Subject: Robot vacuum cleaner with dock

Hello,

We mould parts and build small geared drives for appliance brands. We now want a finished product of our own: a robot vacuum cleaner with a charging dock, for flats with hard floors and short rugs. We plan 100,000 a year.

It has to clean under furniture with 90 mm of clear height, and pass and turn between chair legs 360 mm apart; soft parts that give way may stand out. It crosses door sills 15 mm high, drives at 0.25 m/s or more, touches furniture lightly, turns back at stairs and stops its drives when lifted. Robot and dock together weigh 2.6 kg at most.

The owner empties at least 0.2 litres of dirt, and clears wound-up hair, without tools.

It runs at 14.4 V for two hours at low suction, and draws 40 W at full suction. Please use the pack we already assemble: four 18650 cells, 2,600 mAh, 37.6 x 37.6 x 68 mm, 195 g. A service shop must be able to change it with one screwdriver and without opening the body. Our mains adapter gives 19 V and 0.6 A through a 5.5 x 2.1 mm barrel plug. The robot finds its dock alone, even when it arrives 10 mm off line, and is full again in eight hours.

It lives indoors at 10 to 35 °C, among dust, hair and crumbs. It must pass IEC 60335-1 and 60335-2-2.

We and our suppliers do die casting, circuit assembly, stamping, moulding in plastics and rubber, turning, milling, tube bending, gear cutting, extrusion, spring winding, sintering, cold heading, die cutting, thermoforming and printed prototypes.

Kind regards,
Head of product development

# The design

**What the flat asks of the robot**

The governing cases are a 15 mm sill, a blow against furniture at full speed, and 90 mm of height with the pack inside. I take 2.15 kg for the robot and an estimated 8 N on each drive tyre.

**Fitting under the sofa and between the chairs**

1. **Round body, driven wheels on its centre line.** A square front half cleans corners better. At the same 320 mm width, though, its corners lie 160 x √2 = 226 mm from the centre and sweep 453 mm, so it could not turn between the chair legs. The round body is 320 mm across its rubber fender and turns on the spot.

2. **No sensor turret.** The lid's thumb lift stands at 81.6 mm, which leaves 8.4 mm under the limit. A gyroscope and wheel encoders keep the lanes instead. The pack lies across the robot between the wheel motors, with the main board above it.

3. **Roller, bin and fan in line, with the bin lifted out at the top.** A rear drawer needs no lid. It would take the rear wall from the exhaust and push the fan forward, where wheels and battery fill the width. Here the dirt goes straight from the roller into the bin. The lid opens 95 degrees.

**Keeping the tyres on the floor**

4. **Swinging wheel arms.** The belly is 12 mm above the floor, so a 15 mm sill lifts it, and fixed wheels would hang. Each arm is 55.3 mm long and drops 25 degrees: 55.3 x sin 25° = 23 mm. The motor lies on the pivot and only turns with the arm.
   - The spring pulls 7.8 N at 30 mm, which is 7.8 x 30 / 55.3 = 4.2 N at the tyre.
   - The arm stays on its pad up to (8 x 55.3 - 7.8 x 30) / 32.5 = 6.4 N of traction, above the rated 4.6 N.
   - At full drop the arm's horn presses a switch that stops all drives.

5. **Wheel drive.** Four spur stages give 58:1. At 85 rpm the 65 mm wheel runs at 0.29 m/s.
   - Pushing the caster up its skids takes an estimated 5 N, or 2.5 x 0.0325 = 0.08 N·m per wheel, against 0.15 rated. Where the skids end, the roller itself must climb the last 8 mm. With 5 N on it, that starts at 5 x tan 70° = 14 N, which the tyres may not hold without a run-up. To climb the sill itself, a wheel needs about 8 x 0.0325 x sin 57° = 0.22 N·m for a moment, against the 0.35 that the current limit below leaves.
   - At peak the last stage carries 0.5 / 0.012 = 42 N, or 42 / (5 x 0.8 x 0.35) = 30 MPa in PA6 teeth. The motor current is therefore limited to 0.7 A, against 0.3 A rated, which leaves about 0.15 x 0.7 / 0.3 = 0.35 N·m.
   - The axle's bushes sit 12 mm apart, with the tyre 9 mm outside. The outer one carries 8 x 21 / 12 = 14 N of wheel load, and 12.5 x 7 / 12 = 7 N of tooth force at rated torque.

6. **Slopes for the sill.** The chassis' nose slopes up from the belly. The caster fork's ears are 35 degree skids from 8 to 13.5 mm above the floor, so they begin above the belly and start the roller's climb. The cleaning head's guard has a 35 degree ramp that ends at 12.2 mm.

**Picking up and holding the dirt**

7. **Floating head.** The head swings up 8 degrees, which raises its 126 mm roller by 4.6 mm. Two soft blades and two bristle strips bend 0.4 to 0.5 mm on the floor. A 6.5:1 drive turns the roller at 1,250 rpm; 0.043 N·m gives 2.2 N at the tips. Four latches release the guard, and the roller lifts out with its bearing block.

8. **Side brushes.** They reach 82 mm from their hubs and sweep inward at 190 rpm through 21:1. Rated torque gives 0.025 / 0.082 = 0.3 N at the tip. The stiff arms end at 18 mm, inside the pressed bumper's outline, so only bristles touch walls.

9. **Bin and air.** The dirt room is about 27 x 143 x 55 mm, plus two pockets of 17 x 18 x 55 mm beside the filter, less the cover's finger wells: about 0.24 l. Air passes foam and a pleated H11 filter to a bought blower (0.009 N·m at 15,000 rpm, 14 W), which the controller must cap at 14,000 rpm. Nine bars with gaps of 6 to 7 mm guard the duct when the bin is out. Bulkheads steer the exhaust to the grille.

**Feeling furniture and stairs**

10. **One bumper, two switches.** It moves 4 mm on two light springs. The switches sit 58 degrees to each side, and a square hit trips both after (0.2 + 0.8) / cos 58° = 1.9 mm. A side hit swings the bumper about keys at the nose and trips the near one. PC-ABS suits the blows better than plain ABS.

11. **Four cliff sensors at the rim.** The front pair is 124 mm ahead of the drive wheels, or 0.43 s at full speed. The caster follows only 9 mm behind that pair, so it may dip over the edge before the robot stops.

**Coming home to charge**

12. **A dock that steers the caster.** The tongue's notch opens from 28 to 44 mm. A 17.8 mm roller may arrive (44 - 17.8) / 2 = 13 mm off line. In the notch it keeps 5.1 mm of play each side, and the 8 mm contact still overlaps the 13 mm pad by 5.4 mm. Two infrared beacons, parted by a wall, guide the robot in.

13. **Leads and plugs.** Leads run round the bin bay and over the wheel hoods, with slack at everything that moves. On the main board, each pin-out with a supply has its own series or number of ways; the speaker shares its kind of plug with the switches, but neither carries a supply. The pack's lead hangs in a loop, so the pack comes out before it is unplugged.

**How each family is made at 100,000 a year**

- Housings, covers and bin: injection moulded ABS, mostly about 2 mm thick with 0.6 degrees of draft. Wheel cases and their covers are PC-ABS, the side brushes' gear cases are PA6, and the battery door is V0 grade.
- Shell joint: its six bosses lie up to 269 mm apart, and I expect 0.4 mm of scatter. The chassis has 7.0 mm cups and 3.6 mm screw holes to absorb it.
- Gears: moulded acetal and PA6. The brush and roller pinions are hobbed brass.
- Tyres: TPU moulded over the hubs.
- Other mouldings: PC windows, lenses and light pipe, acetal caster fork, PA6 caster roller and brush hubs, EPDM fender, TPE throat.
- Springs: wound stainless wire.
- Roller core and blades: extruded and cut to length.
- Axles and caster stem: cold-headed steel.
- Contacts: stamped, formed and nickel plated.
- Foam, flap and scraper: die cut.
- Bought: motors, blower, switches, bushes, ball bearing, pleated filter, bristles, connectors and screws.

**Order of assembly**

1. Build the wheel arms, caster, roller, head and bin.
2. Fit lenses, sensor boards, charge pads, speaker and caster to the chassis.
3. Lay in the wheel arms; add hoods, drop switches and springs.
4. Fit side drives, bumper springs, bump switches, head, duct cover and fan.
5. Fit the main board, plug the leads and drop in the bin.
6. Screw on the finished top from below.
7. Lower the bumper, whose sloping pads cock its springs, and screw on its strip.
8. Fit battery, door and side brushes.
9. Build the dock: weld the sole with its contacts to the base, fit socket and board, and screw on the tower.

For service, two screws free the battery door.

**Check against the brief**

| Target | Verdict |
|---|---|
| 90 mm height | Met: 81.6 mm at the thumb lift |
| 360 mm passage | Met: 320 mm over the fender; bristles bend |
| 15 mm sill | To be tested: the edge meets the tyre up to 57 degrees from its foot, so the tread's notches must bite, and the caster's roller needs a run-up. If either slips, the notches must be deeper or the skids reach lower |
| 0.25 m/s | Met: 0.29 m/s at rated speed |
| Light touch, stairs | To be tested. Once the switches trip, 2.1 mm remain; stopping in them takes 0.29² / (2 x 0.0021) = 20 m/s², beyond the tyres' grip, so the front wall sensors must slow the robot first. If a dipped caster cannot back out, the front cliff sensors must move ahead |
| Stop when lifted | Met: each arm's drop switch is pressed 0.6 mm past the end of its trip range |
| 2.6 kg | Estimated 2.3 kg; to be weighed |
| 0.2 l, emptied without tools | Met by room, about 0.24 l; suction with a full bin is to be tested |
| Hair without tools | To be tested at the roller, which comes out by hand; missed at the side brushes, which have a screw each, and at the caster, whose pin is pressed in. The brush hubs must snap onto their hexagons and the caster's pin into open seats in its fork, so that both pull out by hand; whether they hold on rugs and sills has to be tested |
| 14.4 V, given pack and adapter | Met for pack and plug, which fit their bay and socket. Charging takes 16.8 x 0.47 = 7.9 W of the adapter's 11.4 W; losses, boards and beacons are to be measured |
| Two hours | To be tested: 37.4 Wh / 2 h allows 18.7 W against an estimated 18 W, with little left for ageing. At rated current the other motors and the boards alone take 24 W, which lasts 1.6 h without the fan, so the controller must slow roller and brushes at low suction |
| 40 W | Missed as modelled: the other motors' rated 1.5 A take 22 W, and the boards an estimated 2 W. At 15,000 rpm the fan adds 20 W and makes it 44 W. The controller must therefore cap it at 14,000 rpm, where it takes 20 x (14 / 15)³ = 16 W, which makes 40 W and costs 13% of the suction. That leaves no margin, so the draw must be measured |
| Battery change | Met: one screwdriver |
| Finds its dock, 10 mm off line | To be tested: the notch takes 13 mm, but the tyres must slip sideways as it steers the caster |
| Eight hours' charge | To be tested: 2.6 / 0.47 = 5.5 h, plus the final taper |
| Short rugs, dust, 10 to 35 °C | To be tested |
| IEC 60335 | To be tested |

Weak spots that stay open: about 6 N on the open lid's edge tips the robot, so the hinge must give way sooner. A hard push by hand, estimated at 36 N, may strain the bumper if the robot cannot slide away; the stress at its stops has to be worked out before release. Several moulds have steep shut-offs that need care in toolmaking.

Still open, and not yet in the model that follows:

- Snap-on brush hubs and caster pin: their snaps have to be sized between the pull of a hand and that of a rug. These hold up the release, since they change moulded parts.
- Lid hinge: it must let go below 6 N at the open lid's edge, which changes moulded parts too.
- Fan cap: the model still runs the fan at 15,000 rpm.

design.py (build123d, millimetres) builds the pieces and their assembly, and ends with product, the parts list, where each made piece names the folder of its shop programs. Its other words: bodies: what moves as one, the first standing still; joins: how the copies of a body hold; joints: a tree, each at 0 in the pose drawn; stops: copies that meet at the end of a range; couples: gears, screws, belts and cables; followers: pushed along until they touch; rolls: how it runs on the floor; springs: their two ends; cables: drawn only; order: each copy with the way it comes from, and how far; show: about six seconds of the product at work; along: threaded on before the wire is fixed; bends: pressed aside as the other moves; limbs: a latch, tab or flap that bends as part of its piece; yearly: how many are made in a year; spec: the ratings, loads, sizes and flows of such a product; drives: what moves each axis. Part 1 of 4:

FILE: design.py
"""Robot vacuum cleaner on its charging dock. x is forward, y left, z up from the floor under the robot's centre."""
import functools
import math

from build123d import *


SIDES = (1, -1)  # left, right
DRAFT = 0.6
WALL = 2.0
PILOT, SMALL_PILOT = 2.3, 1.75  # for thread-forming screws of 2.9 and 2.2 mm
CLEAR, SMALL_CLEAR = 3.2, 2.5  # their clearance holes
BOSS, SMALL_BOSS = 6.4, 5.0  # their bosses
BOARD = 1.6  # circuit boards

# Skin
BODY_R, SHOULDER_R, SKIN = 158.0, 156.2, 2.2
SHELL_FOOT, BUMPER_FOOT, SHOULDER_Z, TOP = 17.0, 22.0, 68.0, 80.0
SHELL_END, BUMPER_END = -14.3, -3.9
PLATE_R, PLATE_UNDER = 142.0, 77.8
SEAM_X, SEAM_GAP, SEAM_BREAK = 59.0, 1.0, 0.5  # the lid's necks swing round the panel's broken edge
BUTTON_X, BUTTON_D = 97.0, 40.0
THUMB_R, THUMB_H = 12.0, 1.6
GRILLE_Z, GRILLE_PITCH, GRILLE_D, GRILLE_COLUMNS, GRILLE_ROWS = 44.0, 5.8, 2.2, 16, 3  # columns and rows to each side of the middle
GRILLE_FIELD = [(-97.5, -7), (-87, -21), (87, -21), (97.5, -7), (97.5, 7), (87, 21), (-87, 21), (-97.5, 7)]
WINDOW_Z = (34.0, 62.0)
WINDOW_END_X, WINDOW_BEVEL = 13.0, 0.6
NOSE_WINDOW_Y, LONG_WINDOW_Y = 21.5, 36.5  # edges of the two posts
SHORT_PANE, LONG_PANE, LONG_PANE_AT = 17.6, 73.2, 49.4  # degrees
FENDER_SPAN, FENDER_H = 174.0, 8.0

# Chassis
BELLY, FLOOR, FRONT_R, REAR_R, LEDGE_Z = 12.0, 14.0, 144.5, 155.55, 22.2
DECK_UNDER, DECK = 72.0, 74.0
SHELL_POSTS = [(x, s * y) for x, y in ((83, 105), (-52, 118), (-104, 88)) for s in SIDES]
POST_TOP = 50.0
POST_CUP, POST_CLEAR = 7.0, 3.6  # mouth of the cup that takes a boss of the shell, and its screw's hole (ISO 273 coarse)
SPEAKER_AT, SPEAKER_D = (-62, -98), 20.0
SADDLE_AT = (-40.0, -85.0, 46.0)  # floor of the slot that holds the fan's and the speaker's leads
BULKHEAD_X, BULKHEAD_GAP, FAN_LEAD_NOTCH = -79.0, 0.15, 2.6  # front wall of the exhaust room

# Bumper guides
BUMPER_TRAVEL, BUMPER_SWING, BUMPER_SIDE_PLAY = 4.0, 0.6, 2.1  # it also swings so many degrees about its keys at the nose
NOSE_W, KEY_X = 9.0, 150.0
BUMPER_SCREW_R, BUMPER_BOSS_TOP, STRIP_CLEAR = 153.0, 30.5, 2.8
BUMP_SWITCH_ANGLE, BUMP_SWITCH_Z, BUMP_SWITCH_GAP = 58.0, 25.0, 0.2
BUMPER_SCREWS = [s * a for a in (4.5, 28, BUMP_SWITCH_ANGLE) for s in SIDES]
STRIP_LUGS = [s * a for a in (19, 67) for s in SIDES]
SPRING_Y, SPRING_Z, SPRING_SEAT_X, SPRING_PAD_X, SPRING_EYE = 27.5, 28.4, 142.6, 151.6, 6.2

# Long-stroke microswitch of the Omron D2HW pattern, measured from its two posts: free at 7.2, it trips at 6.4 +-0.2 and is home at 5.1
SWITCH_POSTS = [(0, s * 4.15) for s in SIDES]
SWITCH_FACE, SWITCH_REACH, SWITCH_TRAVEL, SWITCH_T, SWITCH_TAGS = 4.5, 7.2, 2.1, 5.3, 4.0
BUMP_PAD_R = BUMPER_SCREW_R - 2.4
BUMP_SWITCH_R = BUMP_PAD_R - BUMP_SWITCH_GAP - SWITCH_REACH  # a square hit trips both switches at 1.9 of the 4 mm

# Gear stages: teeth of the pinion, teeth of the wheel, module, profile shift
BACKLASH = 0.07
WHEEL_STAGES = [(12, 38, 0.5, 0.3), (14, 38, 0.5, 0.3), (14, 38, 0.5, 0.3), (12, 30, 0.8, 0.3)]  # 58:1
SIDE_STAGES = [(9, 46, 0.5, 0.45), (9, 37, 0.6, 0.45)]  # 21:1
ROLLER_STAGES = [(14, 42, 0.8, 0.3), (12, 26, 0.8, 0.3)]  # 6.5:1
TOPPING = {9: 0.15}  # modules taken off the tips of nine-tooth pinions, which leaves lands of a quarter module
PINION_L, MOTOR_TAP = 4.0, 3.8
PLAIN_PRESS, KNURL_PRESS = 0.02, 0.05  # a brass pinion is reamed so much under a plain shaft, or drilled so much under a knurled one


def shafts(stages):
    """Distance of each shaft from the output, the motor's last."""
    steps = [(pinion + wheel) * module / 2 for pinion, wheel, module, _ in reversed(stages)]
    return [round(sum(steps[: k + 1]), 2) for k in range(len(steps))]


# Wheel arms; along an arm's own z, which points inward from the case's outer face
WHEEL_R, WHEEL_W, TRACK = 32.5, 16.0, 230.0
*WHEEL_PINS, ARM = shafts(WHEEL_STAGES)
ARM_Y, ARM_R, ARM_DEPTH, ARM_DROP = TRACK / 2 - WHEEL_W / 2 - 1, 16.0, 19.3, 25.0
WHEEL_GEAR_Z = [(2.3, 11.0), (7.8, 14.5), (11.3, 18.0)]
WHEEL_PIN_Z, WHEEL_PIN_L = [-1.5, 2.5, 4.3], 16.0
PIN_SEAT, PIN_SLOT = 2.04, 2.3  # the gear pin next to the axle locates the cover; the other two stand in slots along the arm
ARM_SCREWS = [(x, s * 13.1) for x in (11.5, 36.5) for s in SIDES]
SLEEVE_D, TRUNNION_D = 29.0, 8.0
HORN_W, HORN_T, HORN_EYE, EYE_D, HORN_FINGER, FINGER_D = 9.0, 3.8, 30.0, 2.6, 25.0, 3.5
HORN_Y, MOTOR_FACE = ARM_Y - ARM_DEPTH - WALL + HORN_T / 2, ARM_DEPTH + WALL
AXLE = [(6.0, -13.0, 2.0), (5.0, 2.0, 9.8), (3.97, 9.8, 14.5)]  # diameter, from, to
AXLE_HEX, AXLE_HEAD, AXLE_PLAY = 9.0, 4.0, 0.03
WELL = [(-38, 104), (-21, 104), (-21, 82), (75, 82), (75, 109.5), (41.5, 109.5), (41.5, 127.5), (-38, 127.5)]
WELL_WALL = 2.2
HOOD_SCREWS = [(-26.5, 98.5), (80.5, 92), (47, 115)]
HOOD_ROOF, SPRING_POST_X, SPRING_POST_T, GUSSET_L, GUIDE_X = 19.5, -12.0, 3.9, 16.0, 65.5
DROP_SWITCH_AT = (37.5, 97.0)  # the fully dropped arm presses it to 5.6
WHEEL_MOTOR = dict(d=24.4, length=30.8, nose=6.4, shaft=2.0, screw=3.0, screws=17.0)  # size 370 motor face
SIDE_MOTOR = dict(d=32.0, length=19.5, nose=6.4, shaft=2.0, screw=2.5, screws=17.0)  # size 500 motor face
ROLLER_MOTOR = dict(d=27.7, length=38.0, nose=10.0, shaft=2.3, screw=2.5, screws=16.0)  # size 385 motor face

# Side brushes
BRUSH_AT, BRUSH_ANGLE, BRUSH_OFFSET, BRUSH_REACH = (100.0, 90.0), 79.0, 7.0, 82.0
BRUSH_ARM, BRUSH_Z, BRUSH_HEX = 18.0, 8.9, 6.0  # the hub's stiff arms turn inside the pressed bumper's outline
TUFT_SEAT = 10.0  # where a tuft's hole ends, along its arm
STRAND_D, STRAND_PITCH = 1.5, 1.6
TUFT_SET = 13.0  # degrees that the bristles point down: free, their tips reach 7 mm under the floor, so they press on it and lie bent
SIDE_PIN, SIDE_SPAN = shafts(SIDE_STAGES)
SIDE_Z, SIDE_TURN, SIDE_DEPTH = 24.0, -97.0, 11.0
SIDE_SCREWS = [(10, 19), (10, -19)]

# Cleaning head; its own origin lies on the roller's axis
ROLLER_X, ROLLER_Z, ROLLER_R = 10.0, 19.2, 19.7  # blades and bristles bend 0.5 against the floor
ROLLER_Y = (-64.5, 61.5)
HEAD_R, HEAD_Y, SKIRT = 22.5, (-81.0, 67.5), -12.7
HEAD_PIVOT, HEAD_ARM_Y, HEAD_FLOAT = (-32.0, 16.8), 34.5, 8.0
NOZZLE_W, NOZZLE_H, NOZZLE_END = 52.0, 17.0, -34.0
LATCH_Y, REST_Y = (-55.0, 45.0), 20.0
RAMP_X, RAMP_ANGLE, LATCH_RISE = (18.0, 29.0), 35.0, 5.3  # the guard's ramp ends above the belly, and the front latches stand on it
BLOCK, BLOCK_Y = 12.0, -74.0
ROLLER_PIN, ROLLER_SPAN = shafts(ROLLER_STAGES)
DRIVE_TURN, DRIVE_DEPTH, DRIVE_SCREW_R, DRIVE_SCREW_ANGLE, DRIVE_BOSS_D = 110.0, 11.6, 27.0, 70.0, 16.6
DRIVE_SQUARE, CORE_BORE, DRIVE_SEAT, DRIVE_FACE = 5.0, 7.0, 3.6, DRIVE_DEPTH + 1.9
PIN_BOSS_D, ROLLER_PIN_Z, ROLLER_PIN_L = 6.0, -1.0, 14.0

# Caster
CASTER_X, CASTER_TRAIL, CASTER_R, CASTER_W = 121.0, 6.0, 12.0, 18.0
CASTER_WELL_R, CASTER_ROOF, CASTER_BOSS_TOP, FORK_Z, FORK_HOLE = 20.5, 32.2, 44.0, 25.8, 2.93
SKID_X, SKID_Z, SKID_ANGLE = 13.0, BELLY + 1.5, 35.0
STEM = [(7.0, 24.4, FORK_Z), (4.6, FORK_Z, 32.0), (3.96, 32.0, 46.5)]  # diameter, from, to
STEM_GROOVE = (3.2, 44.2, 44.85)  # for a DIN 6799 clip

# Bin and fan
BIN_X, BIN_L, BIN_W, BIN_H, BIN_WALL, BIN_DRAFT = -57.8, 48.4, 146.0, 57.0, 1.9, 1.0
BAY_L, BAY_W, BAY_TOP, BAY_WALL = 52.4, 154.0, 54.0, 2.6
BIN_LEAD, BAY_LEAD_H, BIN_BEVEL = 25.0, 10.0, 1.0  # the bay's guides and the bin's front foot lead in at this angle, past the throat's lip and onto the gasket
INLET, OUTLET = (48.0, 14.0, 22.0), (74.0, 12.0, 11.5)  # width, height, middle above the bin's floor
FILTER_X, FILTER_W, FILTER_FRAME, FILTER_T, FILTER_SEAL = -19.0, 104.0, (99.0, 52.5), 10.0, 4.0
BIN_SEAL, BIN_GAP, BIN_CATCH, BIN_BARB = 3.0, 2.0, 14.0, 0.7
BIN_LATCH_W, BIN_BARB_W, BIN_TAB = 24.0, 10.0, 6.0
FAN_X, FAN_Z, FAN_R, FAN_INLET, DUCT_TOP = -119.0, 37.0, 29.0, 26.0, 32.0
FAN_LUG_R, FAN_LUGS = 34.0, (55, -55, 135)
DUCT = [(-85, 41), (-104, 41), (-137, 14), (-137, -14), (-104, -41), (-85, -41)]
DUCT_SCREWS = [(x, s * y) for x, y in ((-93, 46.5), (-125, 31)) for s in SIDES]
MOUTH_W, MOUTH_BARS, BAR_PITCH = 76.0, 9, 7.7  # gaps of 6 mm keep fingers from the impeller

# Lid hinge and top boards
HINGE_X, HINGE_Z, HINGE_Y, HINGE_W, HINGE_D, LID_OPEN = 72.0, 74.5, 70.2, 21.6, 4.5, 95.0
NECK_R, NECK_WEB, NECK_PITCH, NECK_GROOVES, PIVOT_L = (14.1, 21.0), 1.5, 3.3, 6, 3.5
STOP_PAD = 1.0  # under the panel, where the open lid bears
MAGNET_X = -126.0
PANEL_SCREWS = [(x, s * y) for x, y in ((64, HINGE_Y - HINGE_W / 2 - 5.2), (64, HINGE_Y + HINGE_W / 2 + 5.2), (116, 56)) for s in SIDES]
PANEL_SEAT = 67.6
BUTTON_PEGS, BUTTON_BAR_Z, BUTTON_BAR_T, BUTTON_GAP = [(127, 10), (127, -10)], 76.2, 1.2, 0.3
BUTTON_BOARD_Z, BUTTON_BOARD_HOLES, BUTTON_SOCKET_X = 66.4, [(0, 12), (0, -12)], -11.5

# Battery, contacts and boards
BATTERY_X, BATTERY, BATTERY_L = 65.5, 37.6, 68.0  # four 18650 cells, two by two
BATTERY_TOP = FLOOR + BATTERY + 1.3
NICHE, BATTERY_PLUG = (3.5, 44.5), (16, 39.2, 22)  # for the lead's loop: rear wall and end wall; underside of the plug
DOOR_L, DOOR_W, DOOR_SCREWS = 43.0, 98.0, [(-7, 42.5), (-7, -42.5)]
PAD_X, PAD_Y, PAD_W, PAD_SCREWS, PAD_BOSS_TOP = 106.0, 33.0, 13.0, 25.0, 20.5
STRIP_T, STRIP_R = 0.38, 0.8
PAD_PATH = [(-15.5, PAD_BOSS_TOP), (-7.6, PAD_BOSS_TOP), (-7.6, 11.6), (7.6, 11.6), (7.6, PAD_BOSS_TOP), (15.5, PAD_BOSS_TOP)]
MAIN_BOARD_AT, MAIN_BOARD_SIZE = (82.0, 0.0, 57.0), (84.0, 100.0)
MAIN_BOARD_HOLES = [(x, s * y) for x, y in ((-33, 44), (29, 12)) for s in SIDES]
PITCH, PLUG_OUT = {"PH": 2.0, "EH": 2.5}, {"PH": 1.8, "EH": 2.1}  # JST series: pin to pin, and how far the plug stands out
SOCKETS = {  # series, ways, edge of the main board (degrees from forward), place along that edge; each pin-out with a supply has its own series or count
    "left wheel": ("PH", 6, 180, -29), "roller": ("EH", 2, 180, -14), "speaker": ("PH", 2, 180, -2), "fan": ("EH", 4, 180, 10), "right wheel": ("PH", 6, 180, 29),
    "left drop": ("PH", 2, 90, 25.5), "left rim": ("PH", 4, 90, 16.5), "battery": ("EH", 5, 90, 3), "left brush": ("EH", 2, 90, -13), "left front rim": ("PH", 4, 90, -27),
    "right drop": ("PH", 2, -90, -25.5), "right rim": ("PH", 4, -90, -16.5), "button": ("PH", 3, -90, -4), "right brush": ("EH", 2, -90, 13), "right front rim": ("PH", 4, -90, 27),
    "left bump": ("PH", 2, 0, 27), "homing": ("PH", 5, 0, 5), "charge": ("EH", 3, 0, -10), "right bump": ("PH", 2, 0, -27),
}
RIM_SENSORS = [(123.8, 52.6, 23), (123.8, -52.6, -23), (23.5, 132.4, 90), (23.5, -132.4, -90)]  # x, y, outward direction
RIM_BOARD_Z, RIM_BOARD_HOLES, RIM_SOCKET_X, LENS_Z = WHEEL_R, [(1, 13.5), (1, -13.5)], -1.8, 22.0
CLIFF_Y, LENS_Y, SEPTUM_FOOT = 3.4, 4.4, 18.0  # emitter and receiver each have their own well and lens
HOMING_AT, HOMING_HOLES, HOMING_SOCKET_X = (134.0, 0.0, 40.5), [(0, 11), (0, -11)], -3.8
HOMING_Y, BAFFLE_X, BAFFLE_TOP = 4.0, 149.0, 52.0  # each receiver sees its own side, and both the 8 degrees to each side of dead ahead

# Dock; its own origin lies on the floor under the tower's centre
DOCK_X, DOCK_L, DOCK_D, DOCK_H, DOCK_DRAFT = 191.0, 131.6, 50.0, 74.5, 0.8
DOCK_BASE, DOCK_HALF = 4.8, 66.8
DOCK_RUN = 400.0
LAMP_AT, LAMP_D = (5.5, 41.0), 4.0
JACK_X, JACK_Z, JACK_PAD_W, JACK_PAD_H = 0.0, 11.3, 16.0, 20.0
TONGUE, FOOT_H, SOLE_TOP = -99.0, 1.0, 2.5
DOCK_POSTS, DOCK_POST_TOP = [(-11, 50), (-11, -50)], 48.0
DOCK_BOARD_Z, DOCK_BOARD_HOLES, DOCK_BOARD_Y = 36.0, [(2, 27), (2, -27)], 43.5
DOCK_SOCKETS = [(JACK_X, -DOCK_BOARD_Y, -90), (11.6, DOCK_BOARD_Y, 90)]  # supply and contacts: x, y, direction
BEACON_W, BEACON_H, BEACON_Z = 48.0, 15.0, 40.0
BEACON_LED, BEACON_MASK_X = (12.5, 3.1), -18.3  # the two coded beams overlap only within 4 degrees of the centre line
NOTCH_W, FUNNEL_W, FUNNEL_L = 28.0, 44.0, 14.0  # the funnel takes a caster that comes 13 mm off the line
DOCK_FEET = [(x, s * y) for x, y in ((-80, 52), (10, 40)) for s in SIDES]
CONTACT_W, CONTACT_PEGS = 8.0, (-19.5, -13.0)
CONTACT_FREE = 2.5  # degrees that the leaf stands higher without the robot: 1.5 mm and 0.7 N at the pad
CONTACT_PATH = [(-93, 7.5), (-89, 11.5), (-81, 11.5), (-57, SOLE_TOP), (-5, SOLE_TOP)]


def polar(r, angle):
    return r * math.cos(math.radians(angle)), r * math.sin(math.radians(angle))


def lean(height, angle=DRAFT):
    return height * math.tan(math.radians(angle))


def skin_r(z):
    """Outer radius of the side wall at this height."""
    return BODY_R - (BODY_R - SHOULDER_R) * (z - SHELL_FOOT) / (SHOULDER_Z - SHELL_FOOT)


def boxes(*spans, r=0):
    """A sketch of rectangles, each given as x0, x1, y0, y1."""
    with BuildSketch(mode=Mode.PRIVATE) as sketch:
        for x0, x1, y0, y1 in spans:
            with Locations(((x0 + x1) / 2, (y0 + y1) / 2)):
                RectangleRounded(abs(x1 - x0), abs(y1 - y0), r) if r else Rectangle(abs(x1 - x0), abs(y1 - y0))
    return sketch.sketch


def centred(length, width, r=0):
    return boxes((-length / 2, length / 2, -width / 2, width / 2), r=r)


def discs(d, *points):
    with BuildSketch(mode=Mode.PRIVATE) as sketch:
        with Locations(*(points or [(0, 0)])):
            Circle(d / 2)
    return sketch.sketch


def outline(points, inset=0, r=0):
    """A closed polygon, set in by inset, with corners rounded to r."""
    turn = sum(a[0] * b[1] - a[1] * b[0] for a, b in zip(points, [*points[1:], points[0]]))
    with BuildSketch(mode=Mode.PRIVATE) as sketch:
        Polygon(*(points if turn > 0 else points[::-1]), align=None)
        if inset:
            offset(amount=-inset, kind=Kind.INTERSECTION)
        if r:
            fillet(sketch.vertices(), r)
    return sketch.sketch


def hexagon(across_flats):
    return outline([polar(across_flats / math.sqrt(3), 60 * k) for k in range(6)])


def hull(*circles, inset=0):
    """Circles (x, radius) along the x axis, joined by their tangents."""
    with BuildSketch(mode=Mode.PRIVATE) as sketch:
        for x, r in circles:
            with Locations((x, 0)):
                Circle(r - inset)
        for (x0, r0), (x1, r1) in zip(circles, circles[1:]):
            angle = math.degrees(math.acos((r0 - r1) / (x1 - x0)))
            (u0, v0), (u1, v1) = polar(r0 - inset, angle), polar(r1 - inset, angle)
            Polygon((x0 + u0, -v0), (x1 + u1, -v1), (x1 + u1, v1), (x0 + u0, v0), align=None)
    return sketch.sketch


def laid(sketch, places):
    """The sketch at each of these places."""
    return Sketch([place * face for place in places for face in sketch.faces()])


def paired(sketch):
    """The sketch and its mirror image on the right side."""
    return Sketch([*sketch.faces(), *(face.mirror(Plane.XZ) for face in sketch.faces())])


def drafted(sketch, z0, z1, angle=DRAFT, on=Plane.XY):
    """Solids that have the sketch's outline at z0 and narrow by the draft angle toward z1."""
    solids = []
    for face in sketch.faces():
        solid = Solid.extrude(Pos(0, 0, z0) * face, (0, 0, z1 - z0))
        if angle:
            sides = [side for side in solid.faces() if abs(side.normal_at().Z) < 0.5]
            solid = solid.draft(sides, Plane((0, 0, z0), z_dir=(0, 0, z1 - z0)), angle)
        solids.append(on.location * solid)
    return solids


def boss(sketch, z0, z1, angle=DRAFT, on=Plane.XY):
    add(drafted(sketch, z0, z1, angle, on))


def pocket(sketch, z0, z1, angle=DRAFT, on=Plane.XY):
    add(drafted(sketch, z0, z1, angle, on), mode=Mode.SUBTRACT)


def trim(sketch, z0, z1, angle=DRAFT, on=Plane.XY):
    add(drafted(sketch, z0, z1, angle, on), mode=Mode.INTERSECT)


def bore(d, points, z0, z1, on=Plane.XY):
    pocket(discs(d, *points), z0, z1, 0, on)


def pilot(d, points, mouth, end, on=Plane.XY):
    """Tapered holes for thread-forming screws."""
    pocket(discs(d + 0.1, *points), mouth, end, DRAFT, on)


def seat(d, points, mouth, end, on=Plane.XY, lead=0.3):
    """Straight bores with a lead-in."""
    bore(d, points, mouth, end, on)
    pocket(discs(d + 0.6, *points), mouth, mouth + math.copysign(1.2 * lead, end - mouth), math.degrees(math.atan(0.3 / lead)), on)


def slot_seat(d, length, x, mouth, end):
    """A slot along the x axis with a lead-in."""
    ends = [(x + way * (length - d) / 2, d / 2) for way in (-1, 1)]
    pocket(hull(*ends), mouth, end, 0)
    pocket(hull(*ends, inset=-0.3), mouth, mouth + math.copysign(0.36, end - mouth), 45)


def turned(points, span=360):
    """A section (radius, z) turned about z, evenly to both sides of +x."""
    section = Plane.XZ.rotated((0, 0, -span / 2 if span < 360 else 180)) * outline(points).face()
    return Solid.revolve(section, span, Axis.Z)


FORWARD, REARWARD = Plane.YZ, Plane(x_dir=(0, -1, 0), z_dir=(-1, 0, 0), origin=(0, 0, 0))  # sketches drawn across, with z up
RIGHTWARD, LEFTWARD = Plane.XZ, Plane(x_dir=(1, 0, 0), z_dir=(0, 1, 0), origin=(0, 0, 0))  # the second has z down


def tip_radius(count, module, shift):
    return module * (count / 2 + 1 + shift - TOPPING.get(count, 0))


def teeth(count, module, shift, phase):
    """Outline of a 20 degree involute spur gear, with a tooth at the angle phase."""
    pressure = math.radians(20)
    pitch = module * count / 2
    base, tip, root = pitch * math.cos(pressure), tip_radius(count, module, shift), pitch - module * (1.25 - shift)
    involute = lambda angle: math.tan(angle) - angle
    half = lambda r: math.degrees((math.pi / 2 + 2 * shift * math.tan(pressure) - BACKLASH / module) / count + involute(pressure) - involute(math.acos(base / max(r, base))))
    start = base if base > root + 0.1 else root
    radii = [start, (start + tip) / 2, tip]
    edges = []
    for k in range(count):
        angle = phase + 360 * k / count
        rising, falling = [polar(r, angle - half(r)) for r in radii], [polar(r, angle + half(r)) for r in radii[::-1]]
        gap = [falling[-1], polar(root, angle + half(root)), polar(root, angle + 360 / count - half(root)), polar(start, angle + 360 / count - half(start))]
        edges += [Edge.make_three_point_arc(*rising), Edge.make_line(rising[-1], falling[0]), Edge.make_three_point_arc(*falling)]
        edges += [Edge.make_line(a, b) for a, b in zip(gap, gap[1:]) if math.dist(a, b) > 1e-6]
    return Face(Wire(edges))


def pinion_teeth(stage):
    return teeth(stage[0], stage[2], stage[3], 180)


def wheel_teeth(stage):
    return teeth(stage[1], stage[2], -stage[3], 180 / stage[1])


def bent_strip(path, width):
    """Strip whose underside follows the path (x, z), with round bends."""
    points = [Vector(x, z) for x, z in path]
    ways = [(b - a).normalized() for a, b in zip(points, points[1:])]
    ups = [Vector(-way.Y, way.X) for way in ways]
    lifts = [ups[0], *((a + b) / (1 + a.dot(b)) for a, b in zip(ups, ups[1:])), ups[-1]]
    upper = [point + lift * STRIP_T for point, lift in zip(points, lifts)]
    face = outline([(p.X, p.Y) for p in points + upper[::-1]]).face()
    for k in range(1, len(points) - 1):
        upward = ways[k - 1].cross(ways[k]).Z > 0
        for corner, inside in ((upper[k], upward), (points[k], not upward)):
            face = face.fillet_2d(STRIP_R + (0 if inside else STRIP_T), [face.vertices().sort_by_distance(corner)[0]])
    return drafted(face, -width / 2, width / 2, 0, RIGHTWARD)


def arm_frame(side):
    return Location((0, side * ARM_Y, WHEEL_R), (90 * side, 0, 0))


def side_frame(side):
    return Location((BRUSH_AT[0], side * BRUSH_AT[1], SIDE_Z), (0, 0, side * SIDE_TURN))


def in_plan(frames, points):
    """Where these points of each frame lie, seen from above."""
    return [tuple((frame * Pos(*point)).position)[:2] for frame in frames for point in points]


HEAD_FRAME = Pos(ROLLER_X, 0, ROLLER_Z)
DRIVE_PLANE = Plane((0, HEAD_Y[1], 0), x_dir=(polar(1, DRIVE_TURN)[0], 0, polar(1, DRIVE_TURN)[1]), z_dir=(0, 1, 0))
DRIVE_SCREWS = [polar(DRIVE_SCREW_R, s * DRIVE_SCREW_ANGLE) for s in SIDES]
RIM_FRAMES = [Location((x, y, 0), (0, 0, turn)) for x, y, turn in RIM_SENSORS]
BUMP_FRAMES = [Rot(0, 0, s * BUMP_SWITCH_ANGLE) * Pos(BUMP_SWITCH_R, 0) for s in SIDES]
PAD_BOSSES = [(PAD_X + k * PAD_SCREWS / 2, s * PAD_Y) for s in SIDES for k in (1, -1)]
BOARD_POSTS = in_plan([Pos(*MAIN_BOARD_AT)], MAIN_BOARD_HOLES)
DOOR_BOSSES = in_plan([Pos(BATTERY_X, 0)], DOOR_SCREWS)


# ---------------------------------------------------------------- body


def rim_section(foot, lip_end):
    """Section of the side wall, its raised rim and the shelf beside the top plate."""
    with BuildSketch(Plane.XZ.rotated((0, 0, 90)), mode=Mode.PRIVATE) as section:
        with BuildLine():
            Polyline((SHOULDER_R - SKIN, SHOULDER_Z), (skin_r(foot) - SKIN, foot), (skin_r(foot), foot), (SHOULDER_R, SHOULDER_Z))
            ThreePointArc((SHOULDER_R, SHOULDER_Z), (155, 74.6), (151.8, TOP))
            Polyline((151.8, TOP), (150.3, TOP), (149.3, 78.2), (147, 77), (PLATE_R + 1, 76.3), *lip_end, (151, 76.6))
            ThreePointArc((151, 76.6), (153.1, 72.6), (SHOULDER_R - SKIN, SHOULDER_Z))
        make_face()
    return section.sketch.face()


def rim_middle(foot):
    """A line through the middle of that section."""
    return [(skin_r(foot) - SKIN / 2, foot), (SHOULDER_R - SKIN / 2, SHOULDER_Z), (154, 73.5), (151.3, 77.8), (147, 76)]


def inside_wall(depth):
    """All that lies deeper than this behind the outer face of the side wall."""
    return turned([(0, 0), (skin_r(0) - depth, 0), (skin_r(TOP) - depth, TOP), (0, TOP)])


def grille_holes():
    columns, rows = range(-GRILLE_COLUMNS, GRILLE_COLUMNS + 1), range(-GRILLE_ROWS, GRILLE_ROWS + 1)
    return [(i * GRILLE_PITCH, GRILLE_Z + j * GRILLE_PITCH) for i in columns for j in rows if abs(i) + abs(j) <= GRILLE_COLUMNS + 1]


def grille_field():
    return Pos(0, GRILLE_Z) * outline(GRILLE_FIELD, r=3)


def shell_extent():
    return drafted(boxes((-170, SHELL_END, -170, 170)), SHELL_FOOT, TOP + 1)


def shell_corners():
    return drafted(outline([(SHELL_END - 2, SHELL_FOOT), (SHELL_END + 1, SHELL_FOOT), (SHELL_END + 1, SHELL_FOOT + 3)]), -170, 170, 0, RIGHTWARD)


def make_upper_shell():
    opening = Pos(BIN_X, 0) * centred(BAY_L + 3.6, BAY_W + 3, r=3)
    pivot_x = ROLLER_X + HEAD_PIVOT[0]
    board_bosses = in_plan([Pos(BUTTON_X, 0)], BUTTON_BOARD_HOLES)
    slot, pivot_end = HINGE_W / 2 + 0.3, HINGE_W / 2 + PIVOT_L
    cradles = [(HINGE_X - 4, HINGE_X + 4, HINGE_Y + k * slot, HINGE_Y + k * pivot_end) for k in (1, -1)]
    cradle_floors = [(HINGE_X - 3, HINGE_X + 3, HINGE_Y + k * (slot + 1), HINGE_Y + k * (pivot_end + 1.5)) for k in (1, -1)]
    slot_ribs = [(HINGE_X - 36, HINGE_X + 22, HINGE_Y + k * slot, HINGE_Y + k * (slot + 1.6)) for k in (1, -1)]
    with BuildPart() as shell:
        revolve(rim_section(SHELL_FOOT, [(PLATE_R + 1, DECK_UNDER), (145, DECK_UNDER), (145.1, 74.2), (147, 74.9)]), Axis.Z)
        add(shell_extent(), mode=Mode.INTERSECT)
        add(shell_corners(), mode=Mode.SUBTRACT)
        boss(discs(2 * FRONT_R), DECK_UNDER, DECK, 0)
        # Collar round the bin, and ribs that hold down the head's trunnions
        boss(Pos(BIN_X, 0) * centred(BAY_L + 8, BAY_W + 7.4, r=5), DECK_UNDER, BAY_TOP + 0.1)
        boss(paired(boxes((pivot_x - 6.8, pivot_x + 1, HEAD_ARM_Y + 2.8, HEAD_ARM_Y + 5.2))), DECK_UNDER, ROLLER_Z + HEAD_PIVOT[1] + 2.7)
        pocket(opening, BAY_TOP, DECK)
        # Ribs that keep the four microswitches in their seats, and those beside the hinge slots
        boss(paired(Pos(*DROP_SWITCH_AT) * boxes((1, 2.8, -4.5, 4.5))), DECK_UNDER, WHEEL_R + HOOD_ROOF + SWITCH_T + 0.1)
        boss(laid(centred(2.2, 9), BUMP_FRAMES), DECK_UNDER, BUMP_SWITCH_Z + SWITCH_T + 0.1)
        boss(paired(boxes(*slot_ribs)), DECK_UNDER, DECK_UNDER - 8)
        # Screw bosses, and cups for the panel's bosses
        boss(discs(BOSS + 0.4, *SHELL_POSTS), DECK_UNDER, POST_TOP)
        pilot(PILOT + 0.1, SHELL_POSTS, POST_TOP, DECK_UNDER)
        boss(discs(9.2, *PANEL_SCREWS), DECK_UNDER, PANEL_SEAT)
        pocket(discs(SMALL_BOSS + 0.6, *PANEL_SCREWS), DECK, DECK_UNDER - 2)
        bore(SMALL_CLEAR, PANEL_SCREWS, PANEL_SEAT, DECK)
        # Cradles and slots for the lid's goosenecks, and the catch magnet's seat
        boss(paired(boxes(*cradles)), DECK, HINGE_Z + 1, 0)
        boss(paired(boxes(*cradle_floors)), DECK_UNDER, DECK_UNDER - 1.5, 0)
        pocket(paired(boxes((HINGE_X - NECK_R[1] - 1, HINGE_X + 6.4, HINGE_Y - slot, HINGE_Y + slot))), DECK_UNDER, DECK + 3, 0)
        seat = discs(HINGE_D + 0.2, (HINGE_X, HINGE_Z)) + boxes((HINGE_X - HINGE_D / 2 - 0.1, HINGE_X + HINGE_D / 2 + 0.1, HINGE_Z, TOP))
        for side in SIDES:
            pocket(seat, side * (HINGE_Y - pivot_end - 0.5), side * (HINGE_Y + pivot_end + 0.5), 0, RIGHTWARD)
        boss(discs(8.6, (MAGNET_X, 0)), DECK, DECK + 1.4, 0)
        bore(6.1, [(MAGNET_X, 0)], DECK - 0.6, DECK + 2)
        # Seats of the button and its board
        boss(discs(SMALL_BOSS, *BUTTON_PEGS), DECK, BUTTON_BAR_Z, 0)
        boss(discs(2.4, *BUTTON_PEGS), BUTTON_BAR_Z, BUTTON_BAR_Z + BUTTON_BAR_T - 0.1, 0)
        boss(discs(SMALL_BOSS, *board_bosses), DECK_UNDER, BUTTON_BOARD_Z + BOARD)
        boss(discs(SMALL_BOSS, *board_bosses), DECK, DECK + 1, 0)
        pilot(SMALL_PILOT, board_bosses, BUTTON_BOARD_Z + BOARD, DECK - 0.3)
        bore(11, [(BUTTON_X, 0)], DECK_UNDER, DECK)
        # Exhaust grille in its shallow field
        add(drafted(grille_field(), 110, 165, 0, REARWARD)[0] - inside_wall(0.3), mode=Mode.SUBTRACT)
        bore(GRILLE_D, grille_holes(), 110, 165, REARWARD)
    return shell.part


def thumb_ball(drop):
    radius = (THUMB_R**2 + THUMB_H**2) / (2 * THUMB_H)
    return Location((-PLATE_R - 1, 0, TOP + THUMB_H - radius - drop), (0, -90, 0)) * Solid.make_sphere(radius)


def gooseneck_slab(side):
    return drafted(boxes((-40, HINGE_X + 10, side * (HINGE_Y - HINGE_W / 2), side * (HINGE_Y + HINGE_W / 2))), TOP, HINGE_Z - 24)[0]


def gooseneck_section():
    """The arc, its spoke and the rib that runs back under the lid; and what of it is cored out between the ribs."""
    (inner, outer), spoke, back, front = NECK_R, 269, 1.0, 5.8
    at = lambda r, angle: (HINGE_X + polar(r, angle)[0], HINGE_Z + polar(r, angle)[1])
    meet = lambda r, ahead: at(r, spoke + math.degrees(math.asin(ahead / r)))
    with BuildSketch(mode=Mode.PRIVATE) as neck:
        with BuildLine():
            Polyline(at(outer, 180.7), (-10, DECK + 0.25), (-26, PLATE_UNDER), (SEAM_X - SEAM_GAP / 2, PLATE_UNDER), at(inner, 193))
            ThreePointArc(at(inner, 193), at(inner, 225), meet(inner, -back))
            Polyline(meet(inner, -back), at(back, spoke - 90), (HINGE_X - 0.9, HINGE_Z + 1.7), (HINGE_X + 3, HINGE_Z + 1.7), (HINGE_X + front, HINGE_Z + 0.1), meet(outer, front))
            ThreePointArc(meet(outer, front), at(outer, 225), at(outer, 180.7))
        make_face()
    web = inner + NECK_WEB
    with BuildSketch(mode=Mode.PRIVATE) as cored:
        with BuildLine():
            Polyline(meet(web, NECK_WEB - back), (HINGE_X + NECK_WEB - back, HINGE_Z - 3), (HINGE_X + 10, HINGE_Z - 3), (HINGE_X + 10, 50), (-30, 50), (-30, PLATE_UNDER),
                     (HINGE_X - web, PLATE_UNDER), at(web, 180))
            ThreePointArc(at(web, 180), at(web, 225), meet(web, NECK_WEB - back))
        make_face()
    return [drafted(section.sketch, -90, 90, 0, RIGHTWARD)[0] for section in (neck, cored)]


def make_lid():
    edge = SEAM_X - SEAM_GAP / 2
    neck, cored = gooseneck_section()
    grooves = paired(laid(boxes((-40, HINGE_X + 12, HINGE_Y - 0.75, HINGE_Y + 0.75)), GridLocations(0, NECK_PITCH, 1, NECK_GROOVES).locations))
    with BuildPart() as lid:
        boss(discs(2 * PLATE_R), PLATE_UNDER, TOP, 0)
        chamfer(lid.edges().sort_by(Axis.Z)[-1], 0.3)
        pocket(boxes((edge, 150, -150, 150)), PLATE_UNDER, TOP, 0)
        # Thumb lift
        add(thumb_ball(0) & drafted(discs(2 * PLATE_R), TOP - 0.5, TOP + 3, 0)[0])
        add(thumb_ball(SKIN), mode=Mode.SUBTRACT)
        # Ribs that rest on the deck, and the magnet's seat
        boss((discs(262) - discs(259.4)) & boxes((-118, edge - 10, -150, 150)), PLATE_UNDER, DECK)
        boss(paired(boxes((-116, edge - 10, 39.4, 40.6), (-76, edge - 10, 94.4, 95.6))), PLATE_UNDER, PLATE_UNDER - 2, 0)
        boss(discs(8.6, (MAGNET_X, 0)) - discs(6.1, (MAGNET_X, 0)), PLATE_UNDER, PLATE_UNDER - 2, 0)
        # Ribbed goosenecks with their pivots; the spokes stop the open lid against the front panel
        add([neck & gooseneck_slab(side) for side in SIDES])
        add([cored & groove for groove in drafted(grooves, TOP, 48, -DRAFT)], mode=Mode.SUBTRACT)
        # Each spoke is relieved in the middle, so that it bears close to the panel's screws
        relief = Pos(HINGE_X, HINGE_Z) * outline([(-2, 3), (-0.65, 3), (-0.93, 0.4 - NECK_R[0]), (-2, 0.4 - NECK_R[0])])
        for side in SIDES:
            pocket(relief, side * (HINGE_Y - HINGE_W / 2 + 2), side * (HINGE_Y + HINGE_W / 2 - 2), 0, RIGHTWARD)
            for k in (1, -1):
                boss(discs(HINGE_D, (HINGE_X, HINGE_Z)), side * (HINGE_Y + k * (HINGE_W / 2 - 0.1)), side * (HINGE_Y + k * (HINGE_W / 2 + PIVOT_L)), 0, RIGHTWARD)
    return lid.part


def make_front_panel():
    edge = SEAM_X + SEAM_GAP / 2
    with BuildPart() as panel:
        boss(discs(2 * PLATE_R), PLATE_UNDER, TOP, 0)
        chamfer(panel.edges().sort_by(Axis.Z)[-1], 0.3)
        pocket(boxes((-150, edge, -150, 150)), PLATE_UNDER, TOP, 0)
        pocket(outline([(edge, TOP - SEAM_BREAK), (edge + SEAM_BREAK, TOP), (edge, TOP)]), -150, 150, 0, RIGHTWARD)
        bore(BUTTON_D, [(BUTTON_X, 0)], PLATE_UNDER, TOP)
        # Rib, pads that stop the lid and cover its pivots, screw bosses, and pads that clamp the button's bar
        boss(paired(boxes((edge, HINGE_X + 4, HINGE_Y - HINGE_W / 2 - 10, HINGE_Y + HINGE_W / 2 + 10))), PLATE_UNDER, PLATE_UNDER - STOP_PAD, 0)
        boss((discs(274.6) - discs(272)) & boxes((edge + 4, 150, -150, 150)), PLATE_UNDER, DECK)
        boss(discs(SMALL_BOSS + 0.2, *PANEL_SCREWS), PLATE_UNDER, DECK_UNDER - 2)
        pilot(SMALL_PILOT, PANEL_SCREWS, DECK_UNDER - 2, PLATE_UNDER)
        boss(discs(SMALL_BOSS, *BUTTON_PEGS), PLATE_UNDER, BUTTON_BAR_Z + BUTTON_BAR_T, 0)
    return panel.part


def make_button():
    pegs = [(x - BUTTON_X, y) for x, y in BUTTON_PEGS]
    with BuildPart() as button:
        boss(discs(BUTTON_D - 0.9), BUTTON_BAR_Z, TOP)
        chamfer(button.edges().sort_by(Axis.Z)[-1], 0.3)
        # Spring arms, their bar and the stem
        boss(paired(boxes((10, 27, 8.75, 11.25))) + boxes((27, 33, -14, 14)), BUTTON_BAR_Z, BUTTON_BAR_Z + BUTTON_BAR_T, 0)
        pocket(discs(BUTTON_D - 3.7), BUTTON_BAR_Z, TOP - 1.8, 0)
        bore(2.5, pegs, BUTTON_BAR_Z, TOP)
        boss(discs(3), TOP - 1.8, BUTTON_BOARD_Z + BOARD + 4.3 + BUTTON_GAP)
    return button.part


def bumper_windows(grow=0):
    """The windows as they are seen from ahead and from each side, with the plane that each sketch faces."""
    low, high, meet = WINDOW_Z[0] - grow, WINDOW_Z[1] + grow, 114
    band = lambda start, r: boxes((start - grow, meet, low, high), r=r + grow) + boxes((meet - 10, meet, low, high))
    ahead, beside = band(LONG_WINDOW_Y, 3), band(WINDOW_END_X, 4)
    nose = boxes((-NOSE_WINDOW_Y - grow, NOSE_WINDOW_Y + grow, low, high), r=3 + grow)
    return [(Sketch([nose.face(), ahead.face(), ahead.face().mirror(Plane.YZ)]), FORWARD), (beside, RIGHTWARD), (Sketch([beside.face().mirror(Plane.XZ)]), LEFTWARD)]


def window_cores(sketch, plane, reach=170, depth=SKIN + 0.3):
    return [solid - inside_wall(depth) for solid in drafted(sketch, 30, reach, 0, plane)]


def bumper_extent():
    return drafted(boxes((BUMPER_END, 170, -170, 170)), BUMPER_FOOT, TOP + 1)


def bumper_bosses(pad=1.8):
    """The strip's screw bosses; the outer two carry the pads that press the switches."""
    pads = laid(boxes((BUMP_PAD_R, BUMP_PAD_R + pad, -5.5, 5.5)), [Rot(0, 0, s * BUMP_SWITCH_ANGLE) for s in SIDES])
    return laid(boxes((BUMP_PAD_R, BUMPER_SCREW_R + 3, -2.4, 2.4), r=1), [Rot(0, 0, angle) for angle in BUMPER_SCREWS]) + pads


def make_bumper():
    lip = DECK + 0.2
    pad = [(SPRING_PAD_X, SPRING_Z - SPRING_EYE / 2), (SPRING_PAD_X + 2.2, BUMPER_FOOT), (158, BUMPER_FOOT), (158, 78), (SPRING_PAD_X - 2, 78)]
    with BuildPart() as bumper:
        revolve(rim_section(BUMPER_FOOT, [(PLATE_R + 1, lip), (145, lip), (147, 74.9)]), Axis.Z)
        # End flanges that hook behind the chassis' ribs, and pads whose sloping feet cock the springs as the bumper goes on
        with BuildPart():
            boss(paired(boxes((BUMPER_END - 1, BUMPER_END + 2.6, FRONT_R + BUMPER_SIDE_PLAY, 160))), 78, BUMPER_FOOT)
            for side in SIDES:
                rib = drafted(boxes((140, 160, side * (SPRING_Y - 3.4), side * (SPRING_Y + 3.4))), 78, BUMPER_FOOT)[0]
                add(rib & drafted(outline(pad), -40, 40, 0, RIGHTWARD)[0])
            boss(bumper_bosses(), BUMPER_BOSS_TOP, BUMPER_FOOT)
            boss(bumper_bosses(pad=5), 78, lip)
            add(turned([(0, BUMPER_FOOT), *rim_middle(BUMPER_FOOT), (0, DECK_UNDER)]), mode=Mode.INTERSECT)
        add(bumper_extent(), mode=Mode.INTERSECT)
        pilot(SMALL_PILOT, [polar(BUMPER_SCREW_R, angle) for angle in BUMPER_SCREWS], BUMPER_FOOT, BUMPER_BOSS_TOP - 1.5)
        for sketch, plane in bumper_windows():
            add(window_cores(sketch, plane), mode=Mode.SUBTRACT)
        on_skin = lambda at: abs(math.hypot(at.X, at.Y) - skin_r(at.Z)) < 0.01 and WINDOW_Z[0] - 0.1 < at.Z < WINDOW_Z[1] + 0.1 and at.X > BUMPER_END + 5
        chamfer([edge for edge in bumper.edges() if all(on_skin(edge @ u) for u in (0, 0.5, 1))], WINDOW_BEVEL)
    return bumper.part


def pane_extent(span):
    half = polar(153.8, span / 2)[1]
    return drafted(boxes((100, 170, -half, half)), WINDOW_Z[0] - 2.5, WINDOW_Z[1] + 2.5)


def pane(span):
    low, high = WINDOW_Z[0] - 2.5, WINDOW_Z[1] + 2.5
    with BuildPart() as sheet:
        add(turned([(skin_r(z) - SKIN - depth, z) for z, depth in ((low, 0), (high, 0), (high, 1.4), (low, 1.4))], span))
        add(pane_extent(span), mode=Mode.INTERSECT)
    return sheet.part


def make_short_pane():
    return pane(SHORT_PANE)


def make_long_pane():
    return pane(LONG_PANE)


def make_fender():
    ribs = [(0, 0), (0, 1.9), (0.5, 2.3), (3, 2.3), (4, 1.6), (5, 2.3), (FENDER_H - 0.8, 2.3), (FENDER_H, 1.5), (FENDER_H, 0)]  # height, thickness
    with BuildPart() as fender:
        add(turned([(skin_r(BUMPER_FOOT + h) + t, BUMPER_FOOT + h) for h, t in ribs], FENDER_SPAN))
    return fender.part


def make_retaining_strip():
    with BuildPart() as strip:
        add(turned([(140, BUMPER_FOOT - WALL), (156, BUMPER_FOOT - WALL), (156, BUMPER_FOOT), (140, BUMPER_FOOT)], 150))
        bore(2 * FRONT_R + 3, [(BUMPER_TRAVEL - 0.6, 0)], BUMPER_FOOT - WALL, BUMPER_FOOT)
        # Keys on each side of the chassis' nose
        boss(paired(boxes((KEY_X - 1.4, KEY_X + 4, NOSE_W / 2 + 0.2, NOSE_W / 2 + 2.6))), BUMPER_FOOT, LEDGE_Z + WALL, 0)
        bore(STRIP_CLEAR, [polar(BUMPER_SCREW_R, angle) for angle in BUMPER_SCREWS], BUMPER_FOOT - WALL, BUMPER_FOOT)
    return strip.part


def battery_bay(grow=0):
    half, length = BATTERY / 2 + 0.7 + grow, BATTERY_L / 2 + 1.5 + grow
    return Pos(BATTERY_X, 0) * boxes((-half, half, -length, length), (NICHE[0] - grow, half, 20, NICHE[1] + grow), r=2 + grow)


def battery_lead_notch():
    return drafted(Pos(BATTERY_X + NICHE[0], NICHE[1]) * boxes((0.9, 5.6, -3, 5)), BATTERY_TOP + WALL, BATTERY_TOP - 12)


def brush_outlets():
    return drafted(discs(11.4, *[(BRUSH_AT[0], s * BRUSH_AT[1]) for s in SIDES]), BELLY, SIDE_Z, -DRAFT)

def spring_eyes():
    """The part of each bumper spring's seat that is roofed, and open below."""
    return drafted(paired(boxes((SPRING_SEAT_X - 0.1, SPRING_SEAT_X + 2.8, SPRING_Y - 3.3, SPRING_Y + 3.3))), LEDGE_Z, SPRING_Z + SPRING_EYE / 2)


def under_shell(gap):
    """All that lies inside the upper shell and its rim, this far from them."""
    wall = lambda z: (skin_r(z) - SKIN - gap, z)
    return turned([(0, FLOOR - 1), (138, FLOOR - 1), (155, 18.5), wall(19.5), wall(SHOULDER_Z), (153.1 - gap, 72.6), (151 - gap, 76.5 - gap), (147, 74.9 - gap),
                   (145.1 + gap, 74.2 - gap), (145 + gap, DECK_UNDER - gap), (0, DECK_UNDER - gap)])
